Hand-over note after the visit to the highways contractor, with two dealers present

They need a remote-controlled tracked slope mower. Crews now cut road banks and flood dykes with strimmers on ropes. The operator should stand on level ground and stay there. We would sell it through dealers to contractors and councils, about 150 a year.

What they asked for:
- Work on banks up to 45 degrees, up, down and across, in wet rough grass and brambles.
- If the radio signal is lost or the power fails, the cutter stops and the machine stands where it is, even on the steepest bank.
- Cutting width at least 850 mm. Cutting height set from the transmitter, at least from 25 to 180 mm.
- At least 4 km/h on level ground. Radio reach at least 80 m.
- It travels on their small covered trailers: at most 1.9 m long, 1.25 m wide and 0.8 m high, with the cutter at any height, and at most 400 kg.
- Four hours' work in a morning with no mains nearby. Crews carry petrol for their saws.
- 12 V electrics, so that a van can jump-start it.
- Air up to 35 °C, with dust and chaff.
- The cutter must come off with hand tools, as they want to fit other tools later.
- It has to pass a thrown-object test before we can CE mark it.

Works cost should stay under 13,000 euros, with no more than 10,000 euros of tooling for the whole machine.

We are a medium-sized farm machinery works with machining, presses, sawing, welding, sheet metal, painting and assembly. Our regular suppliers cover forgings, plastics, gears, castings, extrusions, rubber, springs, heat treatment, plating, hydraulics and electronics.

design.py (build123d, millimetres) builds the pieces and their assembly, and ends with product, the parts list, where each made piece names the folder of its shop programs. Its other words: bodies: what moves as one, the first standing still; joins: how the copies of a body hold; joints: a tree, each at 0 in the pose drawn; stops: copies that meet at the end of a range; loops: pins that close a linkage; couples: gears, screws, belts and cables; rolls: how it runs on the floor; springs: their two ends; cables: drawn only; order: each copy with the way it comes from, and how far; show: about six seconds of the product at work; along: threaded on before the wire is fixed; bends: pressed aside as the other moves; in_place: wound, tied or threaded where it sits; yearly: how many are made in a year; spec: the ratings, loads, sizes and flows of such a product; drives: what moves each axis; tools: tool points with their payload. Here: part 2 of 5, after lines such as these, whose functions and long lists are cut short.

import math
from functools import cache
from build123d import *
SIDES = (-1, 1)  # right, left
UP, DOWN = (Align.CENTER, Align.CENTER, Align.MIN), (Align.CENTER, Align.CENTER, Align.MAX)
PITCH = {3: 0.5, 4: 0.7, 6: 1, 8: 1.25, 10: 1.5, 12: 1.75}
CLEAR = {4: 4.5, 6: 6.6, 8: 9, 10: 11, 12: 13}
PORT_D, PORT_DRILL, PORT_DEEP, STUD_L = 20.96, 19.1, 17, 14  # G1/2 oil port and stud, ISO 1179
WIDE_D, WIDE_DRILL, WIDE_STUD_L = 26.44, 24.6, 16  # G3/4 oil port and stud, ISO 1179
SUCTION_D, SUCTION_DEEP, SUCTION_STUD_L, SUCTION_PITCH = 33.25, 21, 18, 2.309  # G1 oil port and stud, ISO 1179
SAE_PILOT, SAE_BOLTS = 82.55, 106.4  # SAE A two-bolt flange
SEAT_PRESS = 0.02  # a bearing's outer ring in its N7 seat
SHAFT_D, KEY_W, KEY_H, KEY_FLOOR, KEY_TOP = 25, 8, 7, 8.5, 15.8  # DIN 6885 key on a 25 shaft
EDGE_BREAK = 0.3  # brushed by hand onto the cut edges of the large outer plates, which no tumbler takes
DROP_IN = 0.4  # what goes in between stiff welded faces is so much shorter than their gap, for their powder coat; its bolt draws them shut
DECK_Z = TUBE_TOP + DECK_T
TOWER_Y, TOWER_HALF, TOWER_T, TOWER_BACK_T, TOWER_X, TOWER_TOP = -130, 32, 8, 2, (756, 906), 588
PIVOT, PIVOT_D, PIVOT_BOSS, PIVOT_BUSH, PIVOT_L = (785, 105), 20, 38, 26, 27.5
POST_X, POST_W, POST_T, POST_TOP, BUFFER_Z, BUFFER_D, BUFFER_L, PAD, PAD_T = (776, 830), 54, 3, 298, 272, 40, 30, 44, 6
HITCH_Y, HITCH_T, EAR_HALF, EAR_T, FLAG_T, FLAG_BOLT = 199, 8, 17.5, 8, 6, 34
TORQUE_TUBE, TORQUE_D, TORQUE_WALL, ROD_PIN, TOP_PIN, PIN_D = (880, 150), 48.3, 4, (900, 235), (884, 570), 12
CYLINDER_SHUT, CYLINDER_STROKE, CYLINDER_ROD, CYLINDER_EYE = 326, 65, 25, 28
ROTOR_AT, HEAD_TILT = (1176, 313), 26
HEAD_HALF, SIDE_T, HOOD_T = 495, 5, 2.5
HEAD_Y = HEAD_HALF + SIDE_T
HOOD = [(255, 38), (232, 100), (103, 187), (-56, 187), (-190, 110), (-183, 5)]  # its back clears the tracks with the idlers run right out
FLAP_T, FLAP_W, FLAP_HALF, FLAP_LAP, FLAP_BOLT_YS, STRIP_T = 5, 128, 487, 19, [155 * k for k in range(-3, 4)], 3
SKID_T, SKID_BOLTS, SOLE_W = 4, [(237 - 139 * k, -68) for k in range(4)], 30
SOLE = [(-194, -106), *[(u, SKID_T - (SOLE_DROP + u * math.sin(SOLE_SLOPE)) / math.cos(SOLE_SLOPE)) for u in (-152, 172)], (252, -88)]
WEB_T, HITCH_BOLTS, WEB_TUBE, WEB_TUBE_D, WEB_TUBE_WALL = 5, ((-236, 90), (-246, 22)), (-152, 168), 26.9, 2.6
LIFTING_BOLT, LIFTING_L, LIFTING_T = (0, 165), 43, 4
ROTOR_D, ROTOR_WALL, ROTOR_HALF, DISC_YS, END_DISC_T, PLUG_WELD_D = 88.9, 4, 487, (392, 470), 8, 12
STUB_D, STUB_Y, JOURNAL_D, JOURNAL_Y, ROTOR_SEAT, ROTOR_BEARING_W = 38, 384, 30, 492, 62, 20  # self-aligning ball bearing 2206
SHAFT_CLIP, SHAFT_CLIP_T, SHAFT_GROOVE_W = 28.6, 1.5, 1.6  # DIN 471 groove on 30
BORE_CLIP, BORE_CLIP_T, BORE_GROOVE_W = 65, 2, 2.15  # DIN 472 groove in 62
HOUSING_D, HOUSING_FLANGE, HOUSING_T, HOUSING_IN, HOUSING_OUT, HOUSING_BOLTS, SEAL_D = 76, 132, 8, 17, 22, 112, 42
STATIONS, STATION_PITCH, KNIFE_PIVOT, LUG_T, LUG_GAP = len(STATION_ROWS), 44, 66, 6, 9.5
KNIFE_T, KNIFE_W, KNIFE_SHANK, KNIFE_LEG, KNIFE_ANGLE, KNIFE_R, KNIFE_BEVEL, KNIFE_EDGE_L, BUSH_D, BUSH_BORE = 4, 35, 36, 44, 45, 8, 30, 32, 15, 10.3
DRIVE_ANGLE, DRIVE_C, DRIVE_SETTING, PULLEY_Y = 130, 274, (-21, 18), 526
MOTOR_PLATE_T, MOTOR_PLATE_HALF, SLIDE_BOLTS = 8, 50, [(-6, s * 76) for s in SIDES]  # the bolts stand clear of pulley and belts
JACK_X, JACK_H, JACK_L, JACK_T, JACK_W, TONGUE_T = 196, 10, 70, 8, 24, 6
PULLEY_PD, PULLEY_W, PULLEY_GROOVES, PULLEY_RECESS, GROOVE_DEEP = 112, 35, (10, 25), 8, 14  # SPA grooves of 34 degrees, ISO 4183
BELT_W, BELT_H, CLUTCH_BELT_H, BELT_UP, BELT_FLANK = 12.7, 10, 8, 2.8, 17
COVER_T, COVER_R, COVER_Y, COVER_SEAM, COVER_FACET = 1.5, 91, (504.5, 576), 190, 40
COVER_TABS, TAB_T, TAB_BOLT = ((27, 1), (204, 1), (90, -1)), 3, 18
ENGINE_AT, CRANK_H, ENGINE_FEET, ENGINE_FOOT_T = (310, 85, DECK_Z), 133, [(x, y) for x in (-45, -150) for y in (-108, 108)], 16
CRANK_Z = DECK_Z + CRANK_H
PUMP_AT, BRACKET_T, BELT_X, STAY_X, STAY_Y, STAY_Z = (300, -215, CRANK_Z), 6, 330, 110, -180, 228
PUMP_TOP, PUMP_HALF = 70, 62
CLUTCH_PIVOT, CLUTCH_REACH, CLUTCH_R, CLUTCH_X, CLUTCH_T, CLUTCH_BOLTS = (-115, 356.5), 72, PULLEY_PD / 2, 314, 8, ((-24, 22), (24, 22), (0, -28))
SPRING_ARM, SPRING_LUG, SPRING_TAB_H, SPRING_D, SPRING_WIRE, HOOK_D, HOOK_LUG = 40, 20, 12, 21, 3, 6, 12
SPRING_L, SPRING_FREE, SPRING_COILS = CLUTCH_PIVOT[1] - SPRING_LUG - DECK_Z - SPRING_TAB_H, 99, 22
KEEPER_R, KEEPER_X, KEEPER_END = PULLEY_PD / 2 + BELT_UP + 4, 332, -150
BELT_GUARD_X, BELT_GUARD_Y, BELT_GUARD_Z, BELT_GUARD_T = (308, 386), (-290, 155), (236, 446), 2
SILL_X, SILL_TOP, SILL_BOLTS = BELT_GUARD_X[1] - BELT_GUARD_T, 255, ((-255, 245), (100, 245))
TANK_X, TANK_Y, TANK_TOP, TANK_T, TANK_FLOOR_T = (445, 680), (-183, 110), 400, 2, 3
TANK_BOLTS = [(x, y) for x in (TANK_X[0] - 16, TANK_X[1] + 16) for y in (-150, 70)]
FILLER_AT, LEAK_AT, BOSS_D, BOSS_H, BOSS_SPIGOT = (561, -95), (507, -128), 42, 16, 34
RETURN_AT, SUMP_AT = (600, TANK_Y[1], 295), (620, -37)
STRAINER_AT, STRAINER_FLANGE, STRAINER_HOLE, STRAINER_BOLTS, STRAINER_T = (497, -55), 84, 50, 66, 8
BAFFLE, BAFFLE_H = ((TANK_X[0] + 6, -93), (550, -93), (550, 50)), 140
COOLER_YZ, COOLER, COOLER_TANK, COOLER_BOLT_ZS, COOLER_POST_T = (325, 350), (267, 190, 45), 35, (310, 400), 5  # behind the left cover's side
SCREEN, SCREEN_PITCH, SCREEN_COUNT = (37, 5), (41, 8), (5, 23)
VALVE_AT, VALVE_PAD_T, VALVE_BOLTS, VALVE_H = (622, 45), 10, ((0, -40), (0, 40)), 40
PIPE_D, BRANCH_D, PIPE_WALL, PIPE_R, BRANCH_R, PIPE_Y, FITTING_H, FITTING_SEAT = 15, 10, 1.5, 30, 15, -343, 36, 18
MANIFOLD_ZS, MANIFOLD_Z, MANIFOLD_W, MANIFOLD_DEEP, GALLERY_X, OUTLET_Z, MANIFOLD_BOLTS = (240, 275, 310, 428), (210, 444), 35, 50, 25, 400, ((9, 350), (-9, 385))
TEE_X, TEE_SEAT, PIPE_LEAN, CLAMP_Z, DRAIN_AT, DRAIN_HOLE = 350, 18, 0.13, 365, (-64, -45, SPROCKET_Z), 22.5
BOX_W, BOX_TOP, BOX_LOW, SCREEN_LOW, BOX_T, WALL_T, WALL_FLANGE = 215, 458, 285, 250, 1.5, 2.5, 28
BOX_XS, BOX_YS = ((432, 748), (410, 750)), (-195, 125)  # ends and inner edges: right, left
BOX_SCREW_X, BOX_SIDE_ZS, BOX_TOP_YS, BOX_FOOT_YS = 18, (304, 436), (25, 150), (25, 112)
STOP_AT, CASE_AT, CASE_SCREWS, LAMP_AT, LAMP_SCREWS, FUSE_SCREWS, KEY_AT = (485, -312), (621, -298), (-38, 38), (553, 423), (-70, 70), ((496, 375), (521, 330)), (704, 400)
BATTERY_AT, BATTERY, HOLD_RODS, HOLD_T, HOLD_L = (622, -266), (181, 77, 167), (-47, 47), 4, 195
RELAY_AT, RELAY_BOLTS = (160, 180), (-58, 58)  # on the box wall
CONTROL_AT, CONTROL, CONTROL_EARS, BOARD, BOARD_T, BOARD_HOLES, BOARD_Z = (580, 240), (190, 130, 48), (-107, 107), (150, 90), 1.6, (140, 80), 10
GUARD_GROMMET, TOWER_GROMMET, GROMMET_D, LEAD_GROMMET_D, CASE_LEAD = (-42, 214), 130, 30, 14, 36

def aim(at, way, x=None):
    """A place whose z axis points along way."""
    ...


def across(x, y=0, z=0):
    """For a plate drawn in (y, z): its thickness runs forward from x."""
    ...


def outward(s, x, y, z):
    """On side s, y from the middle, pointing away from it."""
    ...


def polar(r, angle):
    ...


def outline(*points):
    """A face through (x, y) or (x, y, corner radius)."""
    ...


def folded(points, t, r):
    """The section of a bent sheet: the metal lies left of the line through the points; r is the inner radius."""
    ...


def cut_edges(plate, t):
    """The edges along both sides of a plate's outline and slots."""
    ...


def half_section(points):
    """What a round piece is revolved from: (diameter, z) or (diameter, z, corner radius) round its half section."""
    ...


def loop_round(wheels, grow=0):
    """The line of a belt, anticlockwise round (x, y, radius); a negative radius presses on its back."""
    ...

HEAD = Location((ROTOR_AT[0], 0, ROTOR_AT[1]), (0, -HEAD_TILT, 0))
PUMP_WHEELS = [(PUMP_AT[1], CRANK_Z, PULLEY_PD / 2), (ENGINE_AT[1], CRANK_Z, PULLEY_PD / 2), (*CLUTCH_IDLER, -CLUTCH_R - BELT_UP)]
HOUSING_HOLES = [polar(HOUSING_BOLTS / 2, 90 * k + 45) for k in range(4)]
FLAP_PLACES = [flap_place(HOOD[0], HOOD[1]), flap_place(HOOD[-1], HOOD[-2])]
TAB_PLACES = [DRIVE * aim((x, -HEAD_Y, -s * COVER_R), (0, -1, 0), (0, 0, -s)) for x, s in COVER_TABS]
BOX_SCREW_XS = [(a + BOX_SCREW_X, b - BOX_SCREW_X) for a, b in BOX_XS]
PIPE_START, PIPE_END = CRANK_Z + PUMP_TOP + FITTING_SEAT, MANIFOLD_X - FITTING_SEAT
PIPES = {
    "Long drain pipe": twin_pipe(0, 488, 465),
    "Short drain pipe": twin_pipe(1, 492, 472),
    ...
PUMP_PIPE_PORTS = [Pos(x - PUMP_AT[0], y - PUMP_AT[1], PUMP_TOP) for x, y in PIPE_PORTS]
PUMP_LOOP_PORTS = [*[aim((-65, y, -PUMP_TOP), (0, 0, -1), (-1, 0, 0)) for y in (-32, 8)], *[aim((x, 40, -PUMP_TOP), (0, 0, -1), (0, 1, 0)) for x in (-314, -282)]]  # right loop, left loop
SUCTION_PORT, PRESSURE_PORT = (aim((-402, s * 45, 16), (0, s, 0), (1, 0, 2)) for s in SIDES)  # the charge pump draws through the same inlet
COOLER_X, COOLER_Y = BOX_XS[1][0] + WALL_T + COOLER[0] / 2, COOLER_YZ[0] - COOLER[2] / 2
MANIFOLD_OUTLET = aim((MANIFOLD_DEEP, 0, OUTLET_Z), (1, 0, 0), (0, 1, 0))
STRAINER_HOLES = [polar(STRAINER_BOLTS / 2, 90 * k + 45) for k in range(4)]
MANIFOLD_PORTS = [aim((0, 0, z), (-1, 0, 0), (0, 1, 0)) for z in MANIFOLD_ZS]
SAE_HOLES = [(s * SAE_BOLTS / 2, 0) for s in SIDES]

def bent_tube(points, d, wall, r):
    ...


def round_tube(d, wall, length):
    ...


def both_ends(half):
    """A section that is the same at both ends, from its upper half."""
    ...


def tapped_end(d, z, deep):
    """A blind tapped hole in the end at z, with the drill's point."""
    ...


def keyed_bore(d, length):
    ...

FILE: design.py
SLEEVE_TUBE, PIN_SLEEVE_L = (18, 2.5), TOWER_HALF - CYLINDER_EYE / 2 - 0.5


@cache
def make_pin_sleeve():
    return round_tube(*SLEEVE_TUBE, PIN_SLEEVE_L)


# Head

def head_side(driven, brushed):
    slack, tight = DRIVE_SETTING
    with BuildPart() as side:
        with BuildSketch():
            add(outline((-200, -86, 8), (250, -86, 8), (268, -72, 10), (280, -36, 15), (235, 102, 6), (104, 190, 6), (-57, 190, 6), (-193, 112, 6), (-186, 0, 40)))
            if driven:
                add(outline((-150, 100), (-26, 100), (-26, 189), (-38, 246, 12), (-120, 262)))
                with Locations(Rot(0, 0, DRIVE_ANGLE)):
                    add(outline((100, -COVER_R), *[(*p, 15) for p in COVER_CAP[1:-1]], (100, COVER_R)))  # the belt cover's back
                    with Locations(((JACK_X + 5 + DRIVE_C + tight + 20) / 2, 0)):
                        RectangleRounded(DRIVE_C + tight + 20 - JACK_X - 5, 36, 5, mode=Mode.SUBTRACT)  # for the motor's shaft and the jack's tongue
                    with Locations(*[(DRIVE_C + x + (slack + tight) / 2, y) for x, y in SLIDE_BOLTS]):
                        SlotCenterToCenter(tight - slack, CLEAR[10], mode=Mode.SUBTRACT)  # the motor plate slides to take the belts and tension them
                with Locations(*TAB_HOLES):
                    Circle(CLEAR[8] / 2, mode=Mode.SUBTRACT)
            Circle(HOUSING_D / 2 + 0.2, mode=Mode.SUBTRACT)
            Rectangle(STUB_D + 4, 100, align=(Align.CENTER, Align.MAX), mode=Mode.SUBTRACT)  # the rotor goes in from below
            with Locations(*HOUSING_HOLES, *SKID_BOLTS):
                Circle(CLEAR[8] / 2, mode=Mode.SUBTRACT)
            with Locations(LIFTING_BOLT):
                Circle(CLEAR[10] / 2, mode=Mode.SUBTRACT)
            with Locations((165, 94), (182, 56)):
                SlotOverall(32, 11, rotation=-62, mode=Mode.SUBTRACT)
            with Locations((186, 106), (203, 69)):
                Circle(5, mode=Mode.SUBTRACT)
        extrude(amount=SIDE_T)
        if brushed:
            chamfer(cut_edges(side, SIDE_T), EDGE_BREAK)
    return side.part


TAB_HOLES = [(p.X, p.Z) for p in ((HEAD.inverse() * at * Pos(TAB_BOLT, 0, 0)).position for at in TAB_PLACES)]


def make_drive_side(brushed=True):
    return head_side(True, brushed)


def make_idle_side(brushed=True):
    return head_side(False, brushed)


SUNK_HEAD = (22.4, 6.2)  # ISO 10642 M10


def make_motor_plate():
    half, (x, y) = MOTOR_PLATE_HALF, SLIDE_BOLTS[1]
    edge = [(-half, 24, 15), (x - 14, y + 13, 8), (x + 14, y + 13, 8), (half, 24, 15)]
    with BuildPart() as plate:
        with BuildSketch():
            add(outline(*edge, *[(u, -v, r) for u, v, r in edge[::-1]]))
            Circle(SAE_PILOT / 2 + 0.2, mode=Mode.SUBTRACT)
            with Locations(*SLIDE_BOLTS):
                Circle(10 / 2, mode=Mode.SUBTRACT)
        extrude(amount=MOTOR_PLATE_T)
        with Locations(*[at * Pos(0, 0, MOTOR_PLATE_T) for at in CUTTER_BOLTS]):
            CounterSinkHole(CLEAR[10] / 2, SUNK_HEAD[0] / 2, counter_sink_angle=90)
    return plate.part


def make_jack_tongue():  # stands on the motor plate and reaches through the side plate
    with BuildPart() as tongue:
        with BuildSketch():
            Rectangle(JACK_W, SIDE_T + 2 * JACK_H, align=(Align.CENTER, Align.MIN))
        extrude(amount=TONGUE_T)
    return tongue.part


def make_jack_lug():
    with BuildPart() as lug:
        with BuildSketch():
            add(outline((-JACK_W, 0), (JACK_W, 0), (JACK_W / 2, 2 * JACK_H + 2, 5), (-JACK_W / 2, 2 * JACK_H + 2, 5)))
            with Locations((0, JACK_H)):
                Circle(8 / 2, mode=Mode.SUBTRACT)
        extrude(amount=JACK_T)
    return lug.part


@cache
def make_lifting_eye():
    with BuildPart() as eye:
        with BuildSketch():
            add(Face(Wire(loop_round([(0, 0, 13), (0, LIFTING_L, 20)]))))
            Circle(CLEAR[10] / 2, mode=Mode.SUBTRACT)
            with Locations((0, LIFTING_L)):
                Circle(11, mode=Mode.SUBTRACT)
        extrude(amount=LIFTING_T)
    return eye.part


def make_hood(brushed=True):
    with BuildPart() as hood:
        extrude(Plane.XZ * folded(HOOD, HOOD_T, 3), amount=HEAD_HALF, both=True)
        with Locations(*[at * Pos(0, y, 0) for at in FLAP_PLACES for y in FLAP_BOLT_YS]):
            Cylinder(CLEAR[8] / 2, HOOD_T, align=UP, mode=Mode.SUBTRACT)
        if brushed:
            chamfer(cut_edges(hood, HOOD_T), EDGE_BREAK)
    return hood.part


@cache
def make_flap():
    top, low = -16, FLAP_W - 16
    with BuildPart() as flap:
        with BuildSketch():
            add(outline((top, -FLAP_HALF), (low - 22, -FLAP_HALF), (low, 22 - FLAP_HALF), (low, FLAP_HALF - 22), (low - 22, FLAP_HALF), (top, FLAP_HALF)))
            with Locations(*[(0, y) for y in FLAP_BOLT_YS]):
                Circle(CLEAR[8] / 2, mode=Mode.SUBTRACT)
        extrude(amount=FLAP_T)
    return flap.part


@cache
def make_flap_strip(brushed=True):
    with BuildPart() as strip:
        with BuildSketch():
            RectangleRounded(28, 2 * FLAP_HALF - 10, 3)
            with Locations(*[(0, y) for y in FLAP_BOLT_YS]):
                Circle(CLEAR[8] / 2, mode=Mode.SUBTRACT)
        extrude(amount=STRIP_T)
        if brushed:
            chamfer(cut_edges(strip, STRIP_T), EDGE_BREAK)
    return strip.part


@cache
def make_skid(brushed=True):
    with BuildPart() as skid:
        with BuildSketch():
            add(outline(SOLE[0], (*SOLE[1], 5), (*SOLE[2], 5), SOLE[3], (SOLE[3][0], -54, 6), (SOLE[0][0], -54, 6)))
            Circle(HOUSING_FLANGE / 2 + 2, mode=Mode.SUBTRACT)
            with Locations(*SKID_BOLTS):
                Circle(CLEAR[8] / 2, mode=Mode.SUBTRACT)
        extrude(amount=SKID_T)
        if brushed:
            chamfer(cut_edges(skid, SKID_T), EDGE_BREAK)
    return skid.part


@cache
def make_skid_sole(brushed=True):
    with BuildPart() as sole:
        extrude(folded(SOLE[::-1], SKID_T, 5), amount=SOLE_W)
        if brushed:
            chamfer(cut_edges(sole, SKID_T), EDGE_BREAK)
    return sole.part


@cache
def make_hood_web():
    (top, knee, low), back = HOOD[3:], HITCH_BOLTS[1][0] - 22
    with BuildPart() as web:
        with BuildSketch():
            add(outline(top, knee, low, (back, low[1] - 3, 10), (back + 6, 118, 20), (-168, 192, 20)))
            with Locations(WEB_TUBE):
                Circle(WEB_TUBE_D / 2 + 0.2, mode=Mode.SUBTRACT)
            with Locations(*HITCH_BOLTS):
                Circle(CLEAR[12] / 2, mode=Mode.SUBTRACT)
        extrude(amount=WEB_T)
    return web.part


WEB_Y = HITCH_Y - HITCH_T / 2 - WEB_T / 2
WEB_TUBE_HALF = WEB_Y + 8


def make_web_tube():
    return round_tube(WEB_TUBE_D, WEB_TUBE_WALL, 2 * WEB_TUBE_HALF)


# Three holes over each inner disc, between the rows of knives, through which it is plug welded
PLUG_WELDS = [aim((*polar(ROTOR_D / 2, angle), ROTOR_HALF + s * (DISC_YS[0] + END_DISC_T / 2)), (*polar(1, angle), 0)) for s in SIDES for angle in (90 - DRIVE_ANGLE - HEAD_TILT + 120 * k for k in range(3))]


def make_rotor_tube():
    with BuildPart() as tube:
        add(round_tube(ROTOR_D, ROTOR_WALL, 2 * ROTOR_HALF))
        with Locations(*PLUG_WELDS):
            Cylinder(PLUG_WELD_D / 2, ROTOR_WALL + 1, align=DOWN, mode=Mode.SUBTRACT)
    return tube.part


@cache
def make_rotor_disc():
    with BuildPart() as disc:
        with BuildSketch():
            Circle(ROTOR_D / 2 - ROTOR_WALL - 0.2)
            Circle(STUB_D / 2 + 0.1, mode=Mode.SUBTRACT)
            with Locations((29, 0), (-29, 0)):
                Circle(3, mode=Mode.SUBTRACT)  # vents
        extrude(amount=END_DISC_T)
    return disc.part


JOURNAL_Z, STUB_PULLEY_Z, PULLEY_SEAT, END_TAP, PULLEY_KEY = JOURNAL_Y - STUB_Y, PULLEY_Y - STUB_Y, PULLEY_W - PULLEY_RECESS - 0.5, 24, 20
JOURNAL_FIT, PULLEY_FIT = JOURNAL_D + 0.01, SHAFT_D - 0.02  # k6 in the bearings, a push fit in the pulley
STUB_BODY = [(0, 0), (STUB_D - 2, 0), (STUB_D, 1), (STUB_D, JOURNAL_Z), (JOURNAL_FIT, JOURNAL_Z)]
STUB_END, SHAFT_CLIP_Z, IDLE_STUB_END = STUB_PULLEY_Z + PULLEY_SEAT, JOURNAL_Z + ROTOR_BEARING_W, 4.5


def clip_groove(d, floor, z, width):
    return [(d, z), (floor, z), (floor, z + width), (d, z + width)]


DRIVE_STUB_SECTION = [*STUB_BODY, *clip_groove(JOURNAL_FIT, SHAFT_CLIP, SHAFT_CLIP_Z, SHAFT_GROOVE_W), (JOURNAL_FIT, STUB_PULLEY_Z - 1), (JOURNAL_D - 1, STUB_PULLEY_Z),
                      (PULLEY_FIT, STUB_PULLEY_Z), (PULLEY_FIT, STUB_END - 1), (SHAFT_D - 2, STUB_END), *tapped_end(8, STUB_END, END_TAP)]


def keyway(z, length):
    """The outline of a keyway along a shaft on z, on its floor."""
    return Plane.YZ.offset(KEY_FLOOR) * outline(*[(y * KEY_W / 2, z + e * length / 2, KEY_W / 2) for y, e in ((-1, -1), (1, -1), (1, 1), (-1, 1))])


def make_drive_stub():
    with BuildPart() as stub:
        revolve(half_section(DRIVE_STUB_SECTION), Axis.Z)
        extrude(keyway(STUB_PULLEY_Z + PULLEY_SEAT / 2, PULLEY_KEY), amount=KEY_H, mode=Mode.SUBTRACT)
    return stub.part


def make_idle_stub():
    end = SHAFT_CLIP_Z + IDLE_STUB_END
    with BuildPart() as stub:
        revolve(half_section([*STUB_BODY, *clip_groove(JOURNAL_FIT, SHAFT_CLIP, SHAFT_CLIP_Z, SHAFT_GROOVE_W), (JOURNAL_FIT, end - 0.5), (JOURNAL_D - 1, end), (0, end)]), Axis.Z)
    return stub.part


@cache
def make_knife_lug():
    with BuildPart() as lug:
        with BuildSketch():
            add(outline((-21, -30), (-17, -KNIFE_PIVOT - 16, 15), (17, -KNIFE_PIVOT - 16, 15), (21, -30)))
            Circle(ROTOR_D / 2, mode=Mode.SUBTRACT)
            with Locations((0, -KNIFE_PIVOT)):
                Circle(10.4 / 2, mode=Mode.SUBTRACT)
        extrude(amount=LUG_T)
    return lug.part


KNIFE_EYE = aim((-KNIFE_SHANK * math.cos(math.radians(KNIFE_ANGLE)), 0, KNIFE_SHANK * math.sin(math.radians(KNIFE_ANGLE))), (math.sin(math.radians(KNIFE_ANGLE)), 0, math.cos(math.radians(KNIFE_ANGLE))), (0, 1, 0))


@cache
def make_knife():
    """The cutting leg lies along x; the shank rises from its root. Both edges cut, since the rotor runs both ways."""
    with BuildPart() as knife:
        section = Plane.XZ * folded([polar(KNIFE_SHANK, 180 - KNIFE_ANGLE), (0, 0), (KNIFE_LEG, 0)], KNIFE_T, KNIFE_R)
        extrude(section, amount=KNIFE_W / 2, both=True)
        with Locations(KNIFE_EYE):
            Cylinder(KNIFE_W / 2, KNIFE_T, align=UP)
            Cylinder(BUSH_D / 2 + 0.3, KNIFE_T, align=UP, mode=Mode.SUBTRACT)
        rise = KNIFE_T / math.tan(math.radians(KNIFE_BEVEL))
        for s in SIDES:
            bevel = Plane.YZ.offset(KNIFE_LEG) * outline((s * KNIFE_W / 2, 0), (s * KNIFE_W / 2, KNIFE_T), (s * (KNIFE_W / 2 - rise), KNIFE_T))
            extrude(bevel, amount=KNIFE_EDGE_L, dir=(-1, 0, 0), mode=Mode.SUBTRACT)
    return knife.part


BUSH_L = LUG_GAP - DROP_IN


@cache
def make_knife_bush():
    with BuildPart() as bush:
        section = half_section([(BUSH_BORE, 0), (BUSH_D, 0), (BUSH_D, BUSH_L - 0.3), (BUSH_D - 0.6, BUSH_L), (BUSH_BORE, BUSH_L)])
        revolve(section, Axis.Z)
    return bush.part


BEARING_Z, SEAL_Z, END_FLOAT = JOURNAL_Y - HEAD_Y, HOUSING_OUT - 7, 2
IDLE_RECESS = 5  # room for the idle stub's end and its circlip
SEAT_Z = BEARING_Z + ROTOR_BEARING_W


def housing_section(driven):
    """The drive side locates the rotor, between a shoulder and a circlip; on the idle side the bearing is free to follow the welded hood's length."""
    seat, floor = (ROTOR_SEAT - SEAT_PRESS, SEAT_Z) if driven else (ROTOR_SEAT, SEAT_Z + END_FLOAT)
    relief = 2 if driven else IDLE_RECESS
    inside = [(SEAL_D + 1, HOUSING_OUT), (SEAL_D, HOUSING_OUT - 0.5), (SEAL_D, floor + relief)] if driven else [(0, HOUSING_OUT), (0, floor + relief)]
    groove = clip_groove(seat, BORE_CLIP, BEARING_Z, -BORE_GROOVE_W) if driven else []
    return [(HOUSING_D - 2, -HOUSING_IN), (HOUSING_D, 1 - HOUSING_IN), (HOUSING_D, 0), (HOUSING_FLANGE, 0), (HOUSING_FLANGE, HOUSING_T - 1), (HOUSING_FLANGE - 2, HOUSING_T),
            (HOUSING_D, HOUSING_T), (HOUSING_D, HOUSING_OUT - 2), (HOUSING_D - 4, HOUSING_OUT), *inside,
            (ROTOR_SEAT - 7, floor + relief), (ROTOR_SEAT - 7, floor), (seat, floor), *groove, (seat, 1 - HOUSING_IN), (seat + 2, -HOUSING_IN)]


def bearing_housing(driven):
    with BuildPart() as housing:
        revolve(half_section(housing_section(driven)), Axis.Z)
        with Locations(*HOUSING_HOLES):
            Hole(CLEAR[8] / 2)
    return housing.part


def make_drive_housing():
    return bearing_housing(True)


def make_idle_housing():
    return bearing_housing(False)


PULLEY_D = PULLEY_PD + 2 * BELT_UP
GROOVE_FLOOR = BELT_W - 2 * GROOVE_DEEP * math.tan(math.radians(BELT_FLANK))
PULLEY_BLANK = [(PULLEY_D - 1, 0), (PULLEY_D, 0.5), (PULLEY_D, PULLEY_W - 0.5), (PULLEY_D - 1, PULLEY_W), (84, PULLEY_W), (80, PULLEY_W - PULLEY_RECESS), *keyed_bore(SHAFT_D, PULLEY_W - PULLEY_RECESS)]


@cache
def make_pulley():
    floor = PULLEY_D - 2 * GROOVE_DEEP
    with BuildPart() as pulley:
        revolve(half_section(PULLEY_BLANK), Axis.Z)
        for z in PULLEY_GROOVES:
            groove = half_section([(PULLEY_D, z - BELT_W / 2), (PULLEY_D + 2, z), (PULLEY_D, z + BELT_W / 2), (floor, z + GROOVE_FLOOR / 2), (floor, z - GROOVE_FLOOR / 2)])
            revolve(groove, Axis.Z, mode=Mode.SUBTRACT)
        Box(KEY_TOP, KEY_W, PULLEY_W, align=(Align.MIN, Align.CENTER, Align.MIN), mode=Mode.SUBTRACT)
    return pulley.part


STAR_R, STAR_T = 62, 3


def make_speed_star():  # the rotor pickup counts its four arms, wherever the motor is set
    with BuildPart() as star:
        with BuildSketch():
            with PolarLocations(0, 4):
                add(outline((0, -6), (STAR_R - 2, -14, 3), (STAR_R - 2, 14, 3), (0, 6)))
            Circle(16)
            Circle(CLEAR[8] / 2, mode=Mode.SUBTRACT)
        extrude(amount=STAR_T)
    return star.part


COVER_END, COVER_DEEP = DRIVE_C + DRIVE_SETTING[1] + STAR_R + 6, COVER_Y[1] - COVER_Y[0] - COVER_T
COVER_CAP = [(COVER_SEAM, -COVER_R), (COVER_END - COVER_R + COVER_FACET, -COVER_R), (COVER_END, -COVER_FACET), (COVER_END, COVER_FACET), (COVER_END - COVER_R + COVER_FACET, COVER_R), (COVER_SEAM, COVER_R)]
COVER_CAP_R, SENSOR_AT, SENSOR_BOLTS = 6, (DRIVE_C + 46, 6), (-20, 20)
SENSOR = Pos(*SENSOR_AT) * Rot(0, 0, -45)
BAND_HOLE, BAND_HOLE_D = aim((*polar(COVER_R, -DRIVE_ANGLE - 9), 22), (*polar(1, -DRIVE_ANGLE - 9), 0)), 10


def make_cover_face(brushed=True):
    with BuildPart() as face:
        with BuildSketch():
            add(outline((-COVER_R, -COVER_R, COVER_R), *[(*p, COVER_CAP_R + COVER_T) for p in COVER_CAP[1:-1]], (-COVER_R, COVER_R, COVER_R)))
            with Locations(SENSOR):
                Circle(6, mode=Mode.SUBTRACT)
                with Locations(*[(x, 0) for x in SENSOR_BOLTS]):
                    Circle(CLEAR[6] / 2, mode=Mode.SUBTRACT)
        extrude(amount=COVER_T)
        if brushed:
            chamfer(cut_edges(face, COVER_T), EDGE_BREAK)
    return face.part


def make_cover_band(drilled=True):
    with BuildPart() as band:
        extrude(folded([(COVER_SEAM, COVER_R), (-COVER_R, COVER_R), (-COVER_R, -COVER_R), (COVER_SEAM, -COVER_R)], COVER_T, COVER_R - COVER_T), amount=COVER_DEEP)
        if drilled:
            with Locations(BAND_HOLE):
                Cylinder(BAND_HOLE_D / 2, 2 * COVER_T, align=DOWN, mode=Mode.SUBTRACT)
    return band.part


def make_cover_cap():
    with BuildPart() as cap:
        extrude(folded(COVER_CAP, COVER_T, COVER_CAP_R), amount=COVER_DEEP)
    return cap.part


@cache
def make_cover_tab():
    with BuildPart() as tab:
        extrude(Plane.XZ * folded([(0, 30), (0, 0), (32, 0)], TAB_T, 3), amount=14, both=True)
        with Locations((TAB_BOLT, 0)):
            Hole(CLEAR[8] / 2)
    return tab.part


# Clutch, tank and pipes

CLUTCH = across(CLUTCH_X, *CLUTCH_PIVOT)


def make_clutch_arm():
    with BuildPart() as arm:
        with BuildSketch():
            with Locations((CLUTCH_REACH / 2, 0)):
                SlotCenterToCenter(CLUTCH_REACH, 28)
            with Locations((SPRING_ARM, -SPRING_LUG / 2)):
                SlotCenterToCenter(SPRING_LUG, HOOK_LUG, rotation=90)
            with Locations((SPRING_ARM, -SPRING_LUG)):
                Circle(HOOK_D / 2, mode=Mode.SUBTRACT)
            add(outline((-6.1, -4.6, 2), (6.1, -4.6, 2), (6.1, 4.6, 2), (-6.1, 4.6, 2)), mode=Mode.SUBTRACT)  # takes the flats of the gear motor's shaft
            with Locations((CLUTCH_REACH, 0)):
                Circle(10 / 2, mode=Mode.SUBTRACT)
        extrude(amount=CLUTCH_T)
    return arm.part


def make_spring_tab():
    with BuildPart() as tab:
        with BuildSketch():
            add(outline((-16, 0), (16, 0), (HOOK_LUG / 2, SPRING_TAB_H - 1), (HOOK_LUG / 2, SPRING_TAB_H), (-HOOK_LUG / 2, SPRING_TAB_H), (-HOOK_LUG / 2, SPRING_TAB_H - 1)))
            with Locations((0, SPRING_TAB_H)):
                Circle(HOOK_LUG / 2)
                Circle(HOOK_D / 2, mode=Mode.SUBTRACT)
        extrude(amount=CLUTCH_T)
    return tab.part


def make_clutch_spring():  # hooked into the arm and the tab, it pulls the roller into the belts with 130 N
    return round_tube(SPRING_D, SPRING_WIRE, SPRING_L)


def make_belt_keeper():  # keeps the slack belts in the engine's pulley, and holds them up off the leads
    y, r = ENGINE_AT[1], KEEPER_R
    with BuildPart() as keeper:
        extrude(folded([(y - 20, CRANK_Z + r), (y + r, CRANK_Z + r), (y + r, CRANK_Z - r), (KEEPER_END, CRANK_Z - r)], BELT_GUARD_T, r), amount=SILL_X - KEEPER_X)
    return keeper.part


def make_guard_sill():  # the leads pass through it, so the guard comes off without them
    t, back, (right, left) = BELT_GUARD_T, BELT_GUARD_X[0], BELT_GUARD_Y
    with BuildPart() as sill:
        extrude(Plane.XY.offset(DECK_Z) * folded([(back, right), (SILL_X, right), (SILL_X, left - 7)], t, t), amount=SILL_TOP - DECK_Z)
        with Locations((back, right, SILL_TOP)):
            Box(SILL_X - 2 * t - 1 - back, t, BELT_GUARD_Z[1] - t - 1 - SILL_TOP, align=Align.MIN)  # shuts the guard's right end
        for holes, d in ((SILL_BOLTS, CLEAR[6]), ([GUARD_GROMMET], GROMMET_D)):
            with Locations(*[across(SILL_X - t, *p) for p in holes]):
                Cylinder(d / 2, t, align=UP, mode=Mode.SUBTRACT)
    return sill.part


def make_belt_guard(brushed=True):
    t, (back, front), (right, left), (low, top) = BELT_GUARD_T, BELT_GUARD_X, BELT_GUARD_Y, BELT_GUARD_Z
    relief = 3 * t
    with BuildPart() as guard:
        section = Plane.XZ.offset(relief - left) * folded([(front, low), (front, top), (back + 2 * t, top)], t, t)
        extrude(section, amount=left - relief - right, dir=(0, -1, 0))
        if brushed:
            chamfer(cut_edges(guard, t).group_by(Axis.X)[0], EDGE_BREAK)  # the top's open back edge
        lip = Plane.XZ.offset(relief - left) * folded([(back + 3 * t, top), (back, top), (back, top - 24)], t, t)  # shuts the gap over the crankcase
        extrude(lip, amount=left - relief + 15, dir=(0, -1, 0))
        extrude(Plane.XY.offset(low) * folded([(front, left - 2 * relief), (front, left), (back, left)], t, t), amount=top - relief - low)
        with Locations(*[across(SILL_X, *p) for p in SILL_BOLTS]):
            Cylinder(CLEAR[6] / 2, t, align=UP, mode=Mode.SUBTRACT)
        if brushed:
            chamfer(cut_edges(guard, t).filter_by(lambda edge: not right + relief < edge.center().Y < left - relief / 2), EDGE_BREAK)  # both ends
    return guard.part


TANK_LOW = DECK_Z + TANK_FLOOR_T
SHELL_BOSSES = [Pos(*FILLER_AT, TANK_TOP), Pos(*LEAK_AT, TANK_TOP), outward(1, *RETURN_AT)]  # filler, leak oil, return filter


def make_tank_floor():
    with BuildPart() as floor:
        with BuildSketch():
            add(outline(*[(TANK_X[i] + (2 * i - 1) * 29, TANK_Y[j] + (2 * j - 1) * 6, 6) for i, j in ((0, 0), (1, 0), (1, 1), (0, 1))]))
            with Locations(*TANK_BOLTS):
                Circle(CLEAR[8] / 2, mode=Mode.SUBTRACT)
            with Locations(SUMP_AT):
                Circle(BOSS_SPIGOT / 2 + 0.15, mode=Mode.SUBTRACT)
        extrude(amount=TANK_FLOOR_T)
    return floor.part


def make_tank_shell():
    (back, front), (right, left) = TANK_X, TANK_Y
    with BuildPart() as shell:
        section = Plane.YZ.offset(back + TANK_T) * folded([(left, TANK_LOW), (left, TANK_TOP), (right, TANK_TOP), (right, TANK_LOW)], TANK_T, 4)
        extrude(section, amount=front - back - 2 * TANK_T)
        with Locations(*SHELL_BOSSES):
            Cylinder(BOSS_SPIGOT / 2 + 0.15, TANK_T, align=DOWN, mode=Mode.SUBTRACT)
        with Locations((*STRAINER_AT, TANK_TOP)):
            Cylinder(STRAINER_HOLE / 2, TANK_T, align=DOWN, mode=Mode.SUBTRACT)
    return shell.part

@cache
def make_tank_end():
    right, left = TANK_Y
    with BuildPart() as end:
        with BuildSketch():
            add(outline((right, TANK_LOW), (left, TANK_LOW), (left, TANK_TOP, 4 + TANK_T), (right, TANK_TOP, 4 + TANK_T)))
        extrude(amount=TANK_T)
    return end.part


BOSS_IN = 6


@cache
def make_tank_boss():
    with BuildPart() as boss:
        section = half_section([(WIDE_D, -BOSS_IN), (BOSS_SPIGOT - 1, -BOSS_IN), (BOSS_SPIGOT, 0.5 - BOSS_IN), (BOSS_SPIGOT, 0), (BOSS_D, 0), (BOSS_D, BOSS_H - 1), (BOSS_D - 2, BOSS_H), (WIDE_D, BOSS_H)])
        revolve(section, Axis.Z)
    return boss.part


DIP_TUBE, DIP_L = (32, 1.5), 170


@cache
def make_dip_tube():
    return round_tube(*DIP_TUBE, DIP_L)


def make_valve_pad():
    with BuildPart() as pad:
        with BuildSketch():
            RectangleRounded(70, 106, 8)
            with Locations(*VALVE_BOLTS):
                Circle(8 / 2, mode=Mode.SUBTRACT)
        extrude(amount=VALVE_PAD_T)
    return pad.part


def make_strainer_pad():  # the tank is cleaned through it too
    with BuildPart() as pad:
        with BuildSketch():
            Circle(STRAINER_FLANGE / 2)
            Circle(STRAINER_HOLE / 2, mode=Mode.SUBTRACT)
            with Locations(*STRAINER_HOLES):
                Circle(6 / 2, mode=Mode.SUBTRACT)
        extrude(amount=VALVE_PAD_T)
    return pad.part


def make_tank_baffle():  # parts both returns from the strainer, and keeps oil round it on a bank
    with BuildPart() as baffle:
        extrude(folded(BAFFLE, BOX_T, 3), amount=BAFFLE_H)
    return baffle.part


def make_long_drain_pipe():
    return bent_tube(PIPES["Long drain pipe"], PIPE_D, PIPE_WALL, PIPE_R)


def make_short_drain_pipe():
    return bent_tube(PIPES["Short drain pipe"], PIPE_D, PIPE_WALL, PIPE_R)


def make_relief_pipe():
    return bent_tube(PIPES["Relief pipe"], PIPE_D, PIPE_WALL, PIPE_R)


def make_motor_drain_pipe():
    return bent_tube(PIPES["Motor drain pipe"], PIPE_D, PIPE_WALL, PIPE_R)


def make_branch_pipe():
    return bent_tube(PIPES["Branch pipe"], BRANCH_D, PIPE_WALL, BRANCH_R)


LINK_L = PIPE_END - TEE_X - TEE_SEAT


def make_link_pipe():
    return round_tube(PIPE_D, PIPE_WALL, LINK_L)


# The manifold's holes: place (z outward), thread, its depth, depth drilled
MANIFOLD_HOLES = [(aim((GALLERY_X, 0, MANIFOLD_Z[0]), (0, 0, -1)), PORT_D, PORT_DEEP + 1, PORT_DEEP + 4),
                  *[(at, PORT_D, PORT_DEEP, GALLERY_X) for at in MANIFOLD_PORTS],
                  (MANIFOLD_OUTLET, PORT_D, PORT_DEEP, MANIFOLD_DEEP - GALLERY_X),
                  *[(aim((0, *p), (-1, 0, 0)), 6, 11, 14) for p in MANIFOLD_BOLTS]]
GALLERY_D, GALLERY_L = 18, MANIFOLD_ZS[3] - MANIFOLD_Z[0] - 4


def make_manifold():
    with BuildPart() as manifold:
        with Locations((0, 0, MANIFOLD_Z[0])):
            Box(MANIFOLD_DEEP, MANIFOLD_W, MANIFOLD_Z[1] - MANIFOLD_Z[0], align=(Align.MIN, Align.CENTER, Align.MIN))
        for at, d, tapped, drilled in MANIFOLD_HOLES:
            core = PORT_DRILL if d == PORT_D else d - PITCH[d]
            hole = at * half_section([(0, 0), (d, 0), (d, -tapped), (core, -tapped), (core, -drilled), (0, -drilled - 0.3 * core)])
            revolve(hole, Axis(at.position, at.z_axis.direction), mode=Mode.SUBTRACT)
        gallery = Pos(GALLERY_X, 0, MANIFOLD_Z[0]) * half_section([(0, 0), (GALLERY_D, 0), (GALLERY_D, GALLERY_L), (0, GALLERY_L + 0.3 * GALLERY_D)])
        revolve(gallery, Axis((GALLERY_X, 0, 0), (0, 0, 1)), mode=Mode.SUBTRACT)
    return manifold.part


# Covers

def box_wall(hand, carries=None):
    """An end wall of the red boxes: x from the inner edge outward, y up from the deck; its flanges point along z."""
    wide, high, step, reach = BOX_W - BOX_T, BOX_TOP - BOX_T - DECK_Z, BOX_LOW - DECK_Z + 2, 2 * WALL_T
    narrow, pipes = 163, BOX_YS[0] - PIPE_Y
    notch = MANIFOLD_ZS[2] - DECK_Z + 17
    waist = [(pipes - 17, reach), (pipes - 17, notch, 10), (pipes + 17, notch, 10), (pipes + 17, step)] if carries == "manifold" else [(narrow, reach), (narrow, step - 12), (narrow + 12, step)]
    with BuildPart() as wall:
        with BuildSketch():
            add(outline((0, reach), *waist, (wide - reach, step), (wide - reach, high - 10), (wide - 10, high - reach), (0, high - reach)))
            if carries == "manifold":
                with Locations((pipes, -DECK_Z)):
                    with Locations((0, MANIFOLD_ZS[3])):
                        Circle(16.5, mode=Mode.SUBTRACT)
                    with Locations(*[(-y, z) for y, z in MANIFOLD_BOLTS]):
                        Circle(CLEAR[6] / 2, mode=Mode.SUBTRACT)
            elif carries == "relays":
                with Locations(*[(RELAY_AT[0], RELAY_AT[1] + y) for y in RELAY_BOLTS]):
                    Circle(CLEAR[6] / 2, mode=Mode.SUBTRACT)
            elif carries == "cooler":
                with Locations(*[(COOLER_Y - BOX_YS[1], z - DECK_Z) for z in COOLER_BOLT_ZS]):
                    Circle(CLEAR[6] / 2, mode=Mode.SUBTRACT)
        extrude(amount=WALL_T)
        foot = Plane.YZ * folded([(0, WALL_FLANGE), (0, 0), (reach + 1, 0)], WALL_T, WALL_T)
        extrude(foot, amount=waist[0][0])
        top = Plane.YZ * folded([(high - reach - 1, 0), (high, 0), (high, WALL_FLANGE)], WALL_T, WALL_T)
        extrude(top, amount=wide - 10)
        side = Plane.XZ.offset(10 - high) * folded([(wide - reach - 1, 0), (wide, 0), (wide, WALL_FLANGE)], WALL_T, WALL_T)
        extrude(side, amount=high - 10 - step, dir=(0, -1, 0))
        with Locations(*[aim((x, 0, BOX_SCREW_X), (0, 1, 0)) for x in BOX_FOOT_YS]):
            Cylinder(CLEAR[6] / 2, WALL_T, align=UP, mode=Mode.SUBTRACT)
        with Locations(*[aim((x, high, BOX_SCREW_X), (0, -1, 0)) for x in BOX_TOP_YS], *[aim((wide, z - DECK_Z, BOX_SCREW_X), (-1, 0, 0)) for z in BOX_SIDE_ZS]):
            Cylinder(CLEAR[6] / 2, WALL_T, align=UP, mode=Mode.SUBTRACT)
        if hand < 0:
            mirror(about=Plane.XY, mode=Mode.REPLACE)
    return wall.part


def make_box_wall():
    return box_wall(1, "relays")


def make_cooler_wall():
    return box_wall(1, "cooler")


def make_front_wall():
    return box_wall(-1)


def make_manifold_wall():
    return box_wall(-1, "manifold")


def box_cover(k, brushed):
    s, (back, front), inner = SIDES[k], BOX_XS[k], BOX_YS[k]
    outer = inner + s * BOX_W
    top = [(x, inner + s * y, CLEAR[6]) for x in BOX_SCREW_XS[k] for y in BOX_TOP_YS]
    side = [(x, z, CLEAR[6]) for x in BOX_SCREW_XS[k] for z in BOX_SIDE_ZS]
    if s < 0:
        top += [(*STOP_AT, 22.3), (CASE_AT[0], CASE_AT[1] + CASE_LEAD, LEAD_GROMMET_D), *[(CASE_AT[0] + x, CASE_AT[1], CLEAR[4]) for x in CASE_SCREWS]]
        side += [(*LAMP_AT, 10), *[(LAMP_AT[0] + x, LAMP_AT[1], CLEAR[4]) for x in LAMP_SCREWS], *[(*p, CLEAR[4]) for p in FUSE_SCREWS]]
    else:
        side += [(*KEY_AT, 22.3)]
    with BuildPart() as cover:
        section = Plane.YZ.offset(back) * folded([(outer, BOX_LOW if s < 0 else SCREEN_LOW), (outer, BOX_TOP), (inner, BOX_TOP)][::s], BOX_T, 6)
        extrude(section, amount=front - back)
        if brushed:
            chamfer(cut_edges(cover, BOX_T), EDGE_BREAK)
        if s > 0:
            with BuildSketch(Plane(outward(1, COOLER_X, outer, COOLER_YZ[1]))):  # the cooler draws fresh air through this chaff screen
                with GridLocations(*SCREEN_PITCH, *SCREEN_COUNT):
                    SlotOverall(*SCREEN)
            extrude(amount=-BOX_T, mode=Mode.SUBTRACT)
            if brushed:
                chamfer(cover.edges(Select.LAST).group_by(Axis.Y)[-1], EDGE_BREAK)
        for at, d in [*[(aim((x, y, BOX_TOP), (0, 0, -1)), d) for x, y, d in top], *[(aim((x, outer, z), (0, -s, 0)), d) for x, z, d in side]]:
            with Locations(at):
                Cylinder(d / 2, BOX_T, align=UP, mode=Mode.SUBTRACT)
    return cover.part


def make_right_cover(brushed=True):
    return box_cover(0, brushed)


def make_left_cover(brushed=True):
    return box_cover(1, brushed)


def make_battery_tray():
    with BuildPart() as tray:
        with BuildSketch():
            RectangleRounded(BATTERY[0] + 13, 116, 6)
            RectangleRounded(BATTERY[0] + 0.6, BATTERY[1] + 0.6, 3, mode=Mode.SUBTRACT)
            with Locations(*[(0, y) for y in HOLD_RODS]):
                Circle(CLEAR[6] / 2, mode=Mode.SUBTRACT)
        extrude(amount=HOLD_T)
    return tray.part


def make_battery_bar():
    with BuildPart() as bar:
        with BuildSketch():
            RectangleRounded(30, 116, 5)
            with Locations(*[(0, y) for y in HOLD_RODS]):
                Circle(CLEAR[6] / 2, mode=Mode.SUBTRACT)
        extrude(amount=HOLD_T)
    return bar.part


BOARD_SCREWS = [(x * BOARD_HOLES[0] / 2, y * BOARD_HOLES[1] / 2) for x in SIDES for y in SIDES]


def make_controller_board():
    with BuildPart() as board:
        with BuildSketch():
            Rectangle(*BOARD)
            with Locations(*BOARD_SCREWS):
                Circle(3.2 / 2, mode=Mode.SUBTRACT)
        extrude(amount=BOARD_T)
    return board.part


# Bought: fasteners and machine parts

FLANGE_HEADS = {6: (10, 6.6, 14.2), 8: (13, 8.1, 18), 10: (15, 9.2, 22.3), 12: (16, 11.5, 26.6)}  # DIN 6921: flats, height, flange
FLANGE_NUTS = {6: (10, 14.2), 8: (13, 17.9), 10: (15, 21.8), 12: (18, 26)}  # DIN 6923: flats, flange


def hexagon(flats, z=0):
    return Pos(0, 0, z) * outline(*[polar(flats / math.sqrt(3), 60 * k) for k in range(6)])


@cache
def make_flange_bolt(d, length):
    flats, high, flange = FLANGE_HEADS[d]
    with BuildPart() as bolt:
        extrude(hexagon(flats), amount=high)
        section = half_section([(0, -length), (d - 1.4 * PITCH[d], -length), (d, PITCH[d] - length), (d, 0), (flange, 0), (flange, 0.15 * d), (flats - 1, 0.3 * d), (0, 0.3 * d)])
        revolve(section, Axis.Z)
    return bolt.part


@cache
def make_flange_nut(d, insert):
    flats, flange = FLANGE_NUTS[d]
    with BuildPart() as nut:
        extrude(hexagon(flats), amount=d)
        if insert:
            Cylinder(0.47 * flats, d + 1.4, align=UP)  # DIN 6926
        revolve(half_section([(0, 0), (flange, 0), (flange, 0.15 * d), (flats - 1, 0.3 * d), (0, 0.3 * d)]), Axis.Z)
        Hole(d / 2)
    return nut.part


@cache
def make_hexagon_bolt(d, length, flats, high):
    with BuildPart() as bolt:
        extrude(hexagon(flats), amount=high)
        Cylinder(d / 2, length, align=DOWN)
        chamfer(bolt.edges().group_by(Axis.Z)[0], 0.6)
    return bolt.part


@cache
def make_hexagon_nut(d, flats, high, collar=0):
    with BuildPart() as nut:
        extrude(hexagon(flats), amount=high)
        if collar:
            with Locations((0, 0, high)):
                Cone(0.47 * flats, 0.4 * flats, collar, align=UP)
        Hole(d / 2)
    return nut.part


@cache
def make_pan_screw(d, length):
    with BuildPart() as screw:
        Cylinder(d, 0.78 * d, align=UP)
        fillet(screw.edges().group_by(Axis.Z)[-1], 0.4 * d)
        Cylinder(d / 2, length, align=DOWN)
        with Locations((0, 0, 0.78 * d)):
            Box(d, 0.2 * d, d, mode=Mode.SUBTRACT)
            Box(0.2 * d, d, d, mode=Mode.SUBTRACT)
    return screw.part


def make_sunk_screw(d, length):
    head, high = SUNK_HEAD
    with BuildPart() as screw:
        revolve(half_section([(0, -length), (d - 2, -length), (d, 1 - length), (d, -high), (head, 0), (0, 0)]), Axis.Z)
        extrude(hexagon(6), amount=-4.4, mode=Mode.SUBTRACT)
    return screw.part


BUFFER_STUD = 16


def make_buffer():
    with BuildPart() as buffer:
        revolve(half_section([(0, -BUFFER_STUD), (8, -BUFFER_STUD), (8, 0), (BUFFER_D, 0), (BUFFER_D, BUFFER_L, 3), (0, BUFFER_L)]), Axis.Z)
    return buffer.part


@cache
def make_ring(bore, outside, width):
    """A bearing's ring, a washer or a shaft seal."""
    with BuildPart() as ring:
        Cylinder(outside / 2, width, align=UP)
        Hole(bore / 2)
    return ring.part


def make_shaft_circlip():
    r = SHAFT_CLIP / 2
    with BuildPart() as clip:
        with BuildSketch():
            with Locations((0, 0.7)):
                Circle(r + 2.8)
            with Locations((0, -r - 2)):
                RectangleRounded(12.2, 5.6, 2)  # lugs
            Circle(r, mode=Mode.SUBTRACT)
            Rectangle(4.2, 2 * r, align=(Align.CENTER, Align.MAX), mode=Mode.SUBTRACT)
            with Locations(*[(s * 4.1, -r - 2.4) for s in SIDES]):
                Circle(1, mode=Mode.SUBTRACT)
        extrude(amount=SHAFT_CLIP_T)
    return clip.part


def make_bore_circlip():
    r = BORE_CLIP / 2
    with BuildPart() as clip:
        with BuildSketch():
            Circle(r)
            with Locations((0, -1.1)):
                Circle(r - 4.4, mode=Mode.SUBTRACT)
            with Locations((0, 4.8 - r)):
                RectangleRounded(19, 6, 2)  # lugs
            Rectangle(8.1, 2 * r, align=(Align.CENTER, Align.MAX), mode=Mode.SUBTRACT)
            with Locations(*[(s * 6.5, 5.4 - r) for s in SIDES]):
                Circle(1.25, mode=Mode.SUBTRACT)
        extrude(amount=BORE_CLIP_T)
    return clip.part


def make_grommet(d, bore, flange, panel, lip):
    with BuildPart() as grommet:
        revolve(half_section([(bore, -lip), (flange - lip, -lip), (flange, 0), (d, 0), (d, panel), (flange, panel), (flange - lip, panel + lip), (bore, panel + lip)]), Axis.Z)
    return grommet.part


def make_tube_plug(d, wall):
    """Its three ribs are drawn as fitted, folded back to the bore."""
    bore = d - 2 * wall
    ribs = [p for z in (-3, -6, -9) for p in ((bore - 3, z), (bore, z), (bore, z - 0.6), (bore - 3, z - 1))]
    with BuildPart() as plug:
        revolve(half_section([(0, 3), (d, 3, 2), (d, 0), (bore - 3, 0), *ribs, (bore - 3, -12), (bore - 5.6, -12), (bore - 5.6, 1.5), (0, 1.5)]), Axis.Z)
    return plug.part


def make_battery_rod():
    with BuildPart() as rod:
        Cylinder(3, HOLD_L, align=DOWN)
    return rod.part


@cache
def make_key(length):
    with BuildPart() as key:
        with BuildSketch():
            SlotOverall(length, KEY_W)
        extrude(amount=KEY_H)
        chamfer(key.edges().group_by(Axis.Z)[-1], 0.3)
    return key.part


SHOULDER_THREAD = 16


def make_shoulder_screw(length):
    with BuildPart() as screw:
        tip = -length - SHOULDER_THREAD
        revolve(half_section([(0, tip), (8, tip), (10, tip + 1), (10, -length), (PIN_D, -length), (PIN_D, 0), (18, 0), (18, 7.2), (16.4, 8), (0, 8)]), Axis.Z)
        extrude(hexagon(6, 8), amount=-5, mode=Mode.SUBTRACT)
    return screw.part


CLEVIS_L, CLIP_HOLE_Z, CLIP_WIRE = 90, -84.5, 2.5


def make_clevis_pin():
    with BuildPart() as pin:
        revolve(half_section([(0, -CLEVIS_L), (PIN_D - 2.4, -CLEVIS_L), (PIN_D, 3 - CLEVIS_L), (PIN_D, 0), (20, 0), (20, 2.4), (16.8, 4), (0, 4)]), Axis.Z)
        with Locations(across(0, 0, CLIP_HOLE_Z)):
            Cylinder(3.2 / 2, 2 * PIN_D, mode=Mode.SUBTRACT)
    return pin.part


def make_pin_clip():
    """Its straight leg lies along x, in the pin's cross hole; the other leg grips the pin."""
    grip, loop, bend, y, tip = (PIN_D + CLIP_WIRE) / 2 + 0.05, 6, 5, 8, 18
    x = math.sqrt((grip + bend) ** 2 - y ** 2)
    back, f, g = -x - math.sqrt((bend + loop) ** 2 - (y - loop) ** 2), loop / (loop + bend), grip / (grip + bend)
    with BuildPart() as clip:
        with BuildLine() as wire:
            leg = Line((tip, 0), (back, 0))
            for end in ((back - f * (x + back), loop + f * (y - loop)), (-g * x, g * y), (g * x, g * y), (x + 0.77 * bend, y - 0.64 * bend)):
                leg = TangentArc(leg @ 1, end, tangent=leg % 1)
        with BuildSketch(Plane.YZ.offset(tip)):
            Circle(CLIP_WIRE / 2)
        sweep(path=wire.line)
    return clip.part


@cache
def make_pivot_bush():
    with BuildPart() as bush:
        revolve(half_section([(PIVOT_D + 0.06, -12), (PIVOT_BUSH, -12), (PIVOT_BUSH, 0), (32, 0), (32, 3), (PIVOT_D + 0.06, 3)]), Axis.Z)
    return bush.part


def v_belt(wheels, high):
    path, low = loop_round(wheels), BELT_W / 2 - high * math.tan(math.radians(BELT_FLANK))
    way = path[0].tangent_at(0)
    with BuildPart() as belt:
        with BuildSketch(Plane(path[0].position_at(0), x_dir=way.cross(Vector(0, 0, 1)), z_dir=way)):
            add(outline((BELT_UP, -BELT_W / 2), (BELT_UP, BELT_W / 2), (BELT_UP - high, low), (BELT_UP - high, -low)))
        sweep(path=Wire(path))
    return belt.part


def make_rotor_belt():
    return v_belt([(0, 0, PULLEY_PD / 2), (DRIVE_C, 0, PULLEY_PD / 2)], BELT_H)


def make_pump_belt():
    return v_belt(PUMP_WHEELS, CLUTCH_BELT_H)


IDLER_SLEEVE_L, CLUTCH_ROLLER_W, CLUTCH_STANDOFF = 49, 38, 9.5  # the sleeve's collar holds the roller clear of the spring


def make_clutch_sleeve():
    near, far = CLUTCH_STANDOFF - 0.2, CLUTCH_STANDOFF + CLUTCH_ROLLER_W + 0.2
    with BuildPart() as sleeve:
        revolve(half_section([(10.2, 0), (22, 0), (22, near), (17, near), (17, far), (22, far), (22, IDLER_SLEEVE_L), (10.2, IDLER_SLEEVE_L)]), Axis.Z)
    return sleeve.part


def make_clutch_roller():
    d, half = 2 * CLUTCH_R, CLUTCH_ROLLER_W / 2
    with BuildPart() as roller:
        revolve(Pos(0, 0, CLUTCH_STANDOFF + half) * half_section(both_ends([(d, half), (d - 4, half), (d - 4, 1), (44, 1), (44, half), (17.1, half)])), Axis.Z)
    return roller.part


# Bought: engine and hydraulics

@cache
def make_keyed_shaft(shoulder, seat, key):
    """The shaft of an engine, pump or motor, from its flange at z = 0: a shoulder, a keyed seat and an M8 hole."""
    end = shoulder + seat
    with BuildPart() as shaft:
        section = half_section([(0, -30), (32, -30), (32, shoulder), (SHAFT_D, shoulder), (SHAFT_D, end - 1), (SHAFT_D - 2, end), (8, end), (8, end - END_TAP), (0, end - END_TAP)])
        revolve(section, Axis.Z)
        extrude(keyway(shoulder + seat / 2, key), amount=KEY_H, mode=Mode.SUBTRACT)
    return shaft.part


def bores(places, d, deep):
    """The floors of blind holes; each place points out of its hole."""
    return [at * Face(Wire.make_circle(d / 2, Plane.XY.offset(-deep))) for at in places]


def sae_flange():
    return Face(Wire(loop_round([(-SAE_BOLTS / 2, 0, 13), (0, 0, 48), (SAE_BOLTS / 2, 0, 13), (0, 0, 48)])))


CRANK = across(0, 0, CRANK_H)
BARREL = aim((-95, 0, CRANK_H), (0, *polar(1, 25)), (1, 0, 0))


def make_engine_block():
    with BuildPart() as block:
        with BuildSketch(Plane.YZ.offset(-190)):
            add(outline((-85, ENGINE_FOOT_T), (85, ENGINE_FOOT_T), (85, 70), (102, 100, 20), (102, 240, 45), (-102, 240, 45), (-102, 100, 20), (-85, 70)))
        extrude(amount=182)
        with BuildSketch():
            with Locations((-97, 0)):
                RectangleRounded(145, 248, 12)
            with Locations(*ENGINE_FEET):
                Circle(10 / 2, mode=Mode.SUBTRACT)
        extrude(amount=ENGINE_FOOT_T)
        with Locations(BARREL):
            Cylinder(54, 190, align=UP)
            with Locations(*[(0, 0, 118 + 10 * k) for k in range(7)]):
                Box(136, 130, 3)  # cooling fins
            with Locations((0, 0, 186)):
                Box(132, 122, 48, align=UP)
        with BuildSketch(Plane(BARREL).offset(234)):
            RectangleRounded(110, 92, 22)
        extrude(amount=34, taper=12)  # valve cover
        with Locations((-45, 185, 240), (-150, 185, 240)):
            Cylinder(18, 76, align=UP)  # exhaust and inlet
        with Locations(*[(x, y, 225) for x in (-40, -165) for y in (-55, 45)]):
            Box(24, 28, 56, align=UP)  # tank brackets
        with Locations(across(-190, -110, 205)):
            Cylinder(32, 115, align=UP)  # starter motor
        with Locations(CRANK):
            Cylinder(66, 9, align=DOWN)
            Cylinder(16.05, 30.2, align=DOWN, mode=Mode.SUBTRACT)
    return block.part


def make_engine_cowl():
    with BuildPart() as cowl:
        with BuildSketch(Plane.YZ.offset(-190)):
            with Locations((0, CRANK_H)):
                Circle(128)
                Rectangle(215, 140, rotation=25, align=(Align.MIN, Align.CENTER))
        extrude(amount=-85)
        fillet(cowl.faces().sort_by(Axis.X)[0].edges(), 14)
        with Locations(aim((-275, 0, CRANK_H), (-1, 0, 0))):
            Cone(92, 80, 42, align=UP)  # recoil starter
            with PolarLocations(54, 14):
                with Locations((0, 0, 42)):
                    Box(34, 9, 12, mode=Mode.SUBTRACT)
        with Locations((-295, -62, CRANK_H + 70)):
            Box(20, 60, 18)
    return cowl.part


def make_fuel_tank():
    middle = (-128, -32)
    with BuildPart() as tank:
        with BuildSketch(Plane.XY.offset(281)):
            with Locations(middle):
                RectangleRounded(262, 214, 34)
        extrude(amount=140)
        fillet(tank.faces().sort_by(Axis.Z)[-1].edges(), 18)
        fillet(tank.faces().sort_by(Axis.Z)[0].edges(), 12)
        with BuildSketch(Plane.XY.offset(385)):
            with Locations(middle):
                RectangleRounded(278, 230, 40)
            with Locations(middle):
                with GridLocations(278, 12, 2, 13):
                    Circle(3, mode=Mode.SUBTRACT)
                with GridLocations(12, 230, 17, 2):
                    Circle(3, mode=Mode.SUBTRACT)
        extrude(amount=6)  # crimped seam
        with Locations((-145, -22, 421)):
            Cylinder(26, 10, align=UP)
        with BuildSketch(Plane.XY.offset(429)):
            with Locations((-145, -22)):
                Circle(42)
                with PolarLocations(46, 8):
                    Circle(8, mode=Mode.SUBTRACT)
        extrude(amount=30)  # filler cap
    return tank.part


def make_muffler():
    with BuildPart() as muffler:
        with Locations((-36, 186, 316)):
            Box(140, 150, 124, align=UP)
        fillet(muffler.edges(), 14)
        with Locations(*[(34, 186 + y, 342 + 14 * k) for y in (-28, 28) for k in range(6)]):
            Box(8, 42, 6, mode=Mode.SUBTRACT)  # louvres of the heat guard
        with Locations((-26, 200, 440)):
            with GridLocations(16, 16, 5, 5):
                Cylinder(4, 8, mode=Mode.SUBTRACT)
        with Locations(aim((-36, 261, 385), (0, 1, 0))):
            Cylinder(26, 6, align=UP)
            Cylinder(13, 40, mode=Mode.SUBTRACT)
    return muffler.part


def make_air_cleaner():
    with BuildPart() as cleaner:
        with Locations((-188, 186, 316)):
            Box(140, 150, 112, align=UP)
        fillet(cleaner.edges().filter_by(Axis.Z), 20)
        with Locations(aim((-188, 186, 408), (0, 1, 0))):
            Cylinder(48, 160)
            with Locations((0, 0, -50), (0, 0, 50)):
                Cylinder(51, 8)
    return cleaner.part


GOVERNOR_AT = (-212, 212, 316)


def make_governor():  # works the throttle, under the air cleaner
    with BuildPart() as governor:
        with Locations(GOVERNOR_AT):
            Box(50, 46, 38, align=DOWN)
        fillet(governor.edges().filter_by(Axis.Z), 8)
    return governor.part


PUMP_FLANGE = across(0)
PUMP_BOLTS = [PUMP_FLANGE * Pos(p) for p in SAE_HOLES]
PUMP_LUG = aim((STAY_X - PUMP_AT[0], STAY_Y - PUMP_AT[1], STAY_Z - CRANK_Z), (1, 0, 0))


def make_piston_pump():
    with BuildPart() as pump:
        extrude(PUMP_FLANGE * sae_flange(), amount=-16)
        for x, length, width, height in ((-16, 122, 2 * PUMP_HALF, 2 * PUMP_TOP), (-138, 18, 104, 116), (-156, 102, 114, 130), (-258, 72, 2 * PUMP_HALF, 2 * PUMP_TOP)):
            with BuildSketch(Plane.YZ.offset(x)):
                RectangleRounded(width, height, 8)
            extrude(amount=-length)
        with Locations(*[(x, 0, 0) for x in (-175, -195, -215, -235)]):
            Box(5, 122, 136)  # ribs
        with Locations((STAY_X - PUMP_AT[0], STAY_Y - PUMP_AT[1], STAY_Z - CRANK_Z - 14)):
            Box(20, 30, 50, align=(Align.MAX, Align.CENTER, Align.MIN))
        with Locations(PUMP_FLANGE):
            Cylinder(SAE_PILOT / 2, 6, align=UP)
            Cylinder(16.05, 60.4, mode=Mode.SUBTRACT)
        for places, d, deep in ((PUMP_PIPE_PORTS + PUMP_LOOP_PORTS, PORT_D, PORT_DEEP), (PUMP_BOLTS, 10, 16), ([PUMP_LUG], 10, 18)):
            extrude(bores(places, d, deep), amount=deep, mode=Mode.SUBTRACT)
    return pump.part


def make_gear_pump():
    with BuildPart() as pump:
        for x, length, width, height in ((-330, 30, 104, 116), (-360, 8, 80, 96), (-368, 68, 90, 104)):
            with BuildSketch(Plane.YZ.offset(x)):
                RectangleRounded(width, height, 18)
            extrude(amount=-length)
        with Locations(*[aim((-436, y, z), (-1, 0, 0)) for y in (-28, 28) for z in (-35, 35)]):
            Cylinder(8, 8, align=UP)
        for at, d, deep in ((SUCTION_PORT, SUCTION_D, SUCTION_DEEP), (PRESSURE_PORT, PORT_D, PORT_DEEP)):
            extrude(bores([at], d, deep), amount=deep, mode=Mode.SUBTRACT)
    return pump.part


SERVO_PLACES = [aim((x, -y, 10), (0, -1, 0), (1, 0, 0)) for x, y in ((-80, PUMP_HALF), (-205, 61))]


@cache
def make_swash_servo():
    with BuildPart() as servo:
        with BuildSketch():
            RectangleRounded(84, 76, 16)
        extrude(amount=36)
        fillet(servo.faces().sort_by(Axis.Z)[-1].edges(), 5)
        with Locations((0, 12, 36)):
            Cylinder(17, 6, align=UP)
        with Locations(aim((-8, -30, 22), (0, -1, 0))):
            Cylinder(20, 38, align=UP)  # its motor
    return servo.part


@cache
def make_servo_cap():
    with BuildPart() as cap:
        Cylinder(14, 3, align=UP)
        extrude(hexagon(13), amount=9)
    return cap.part
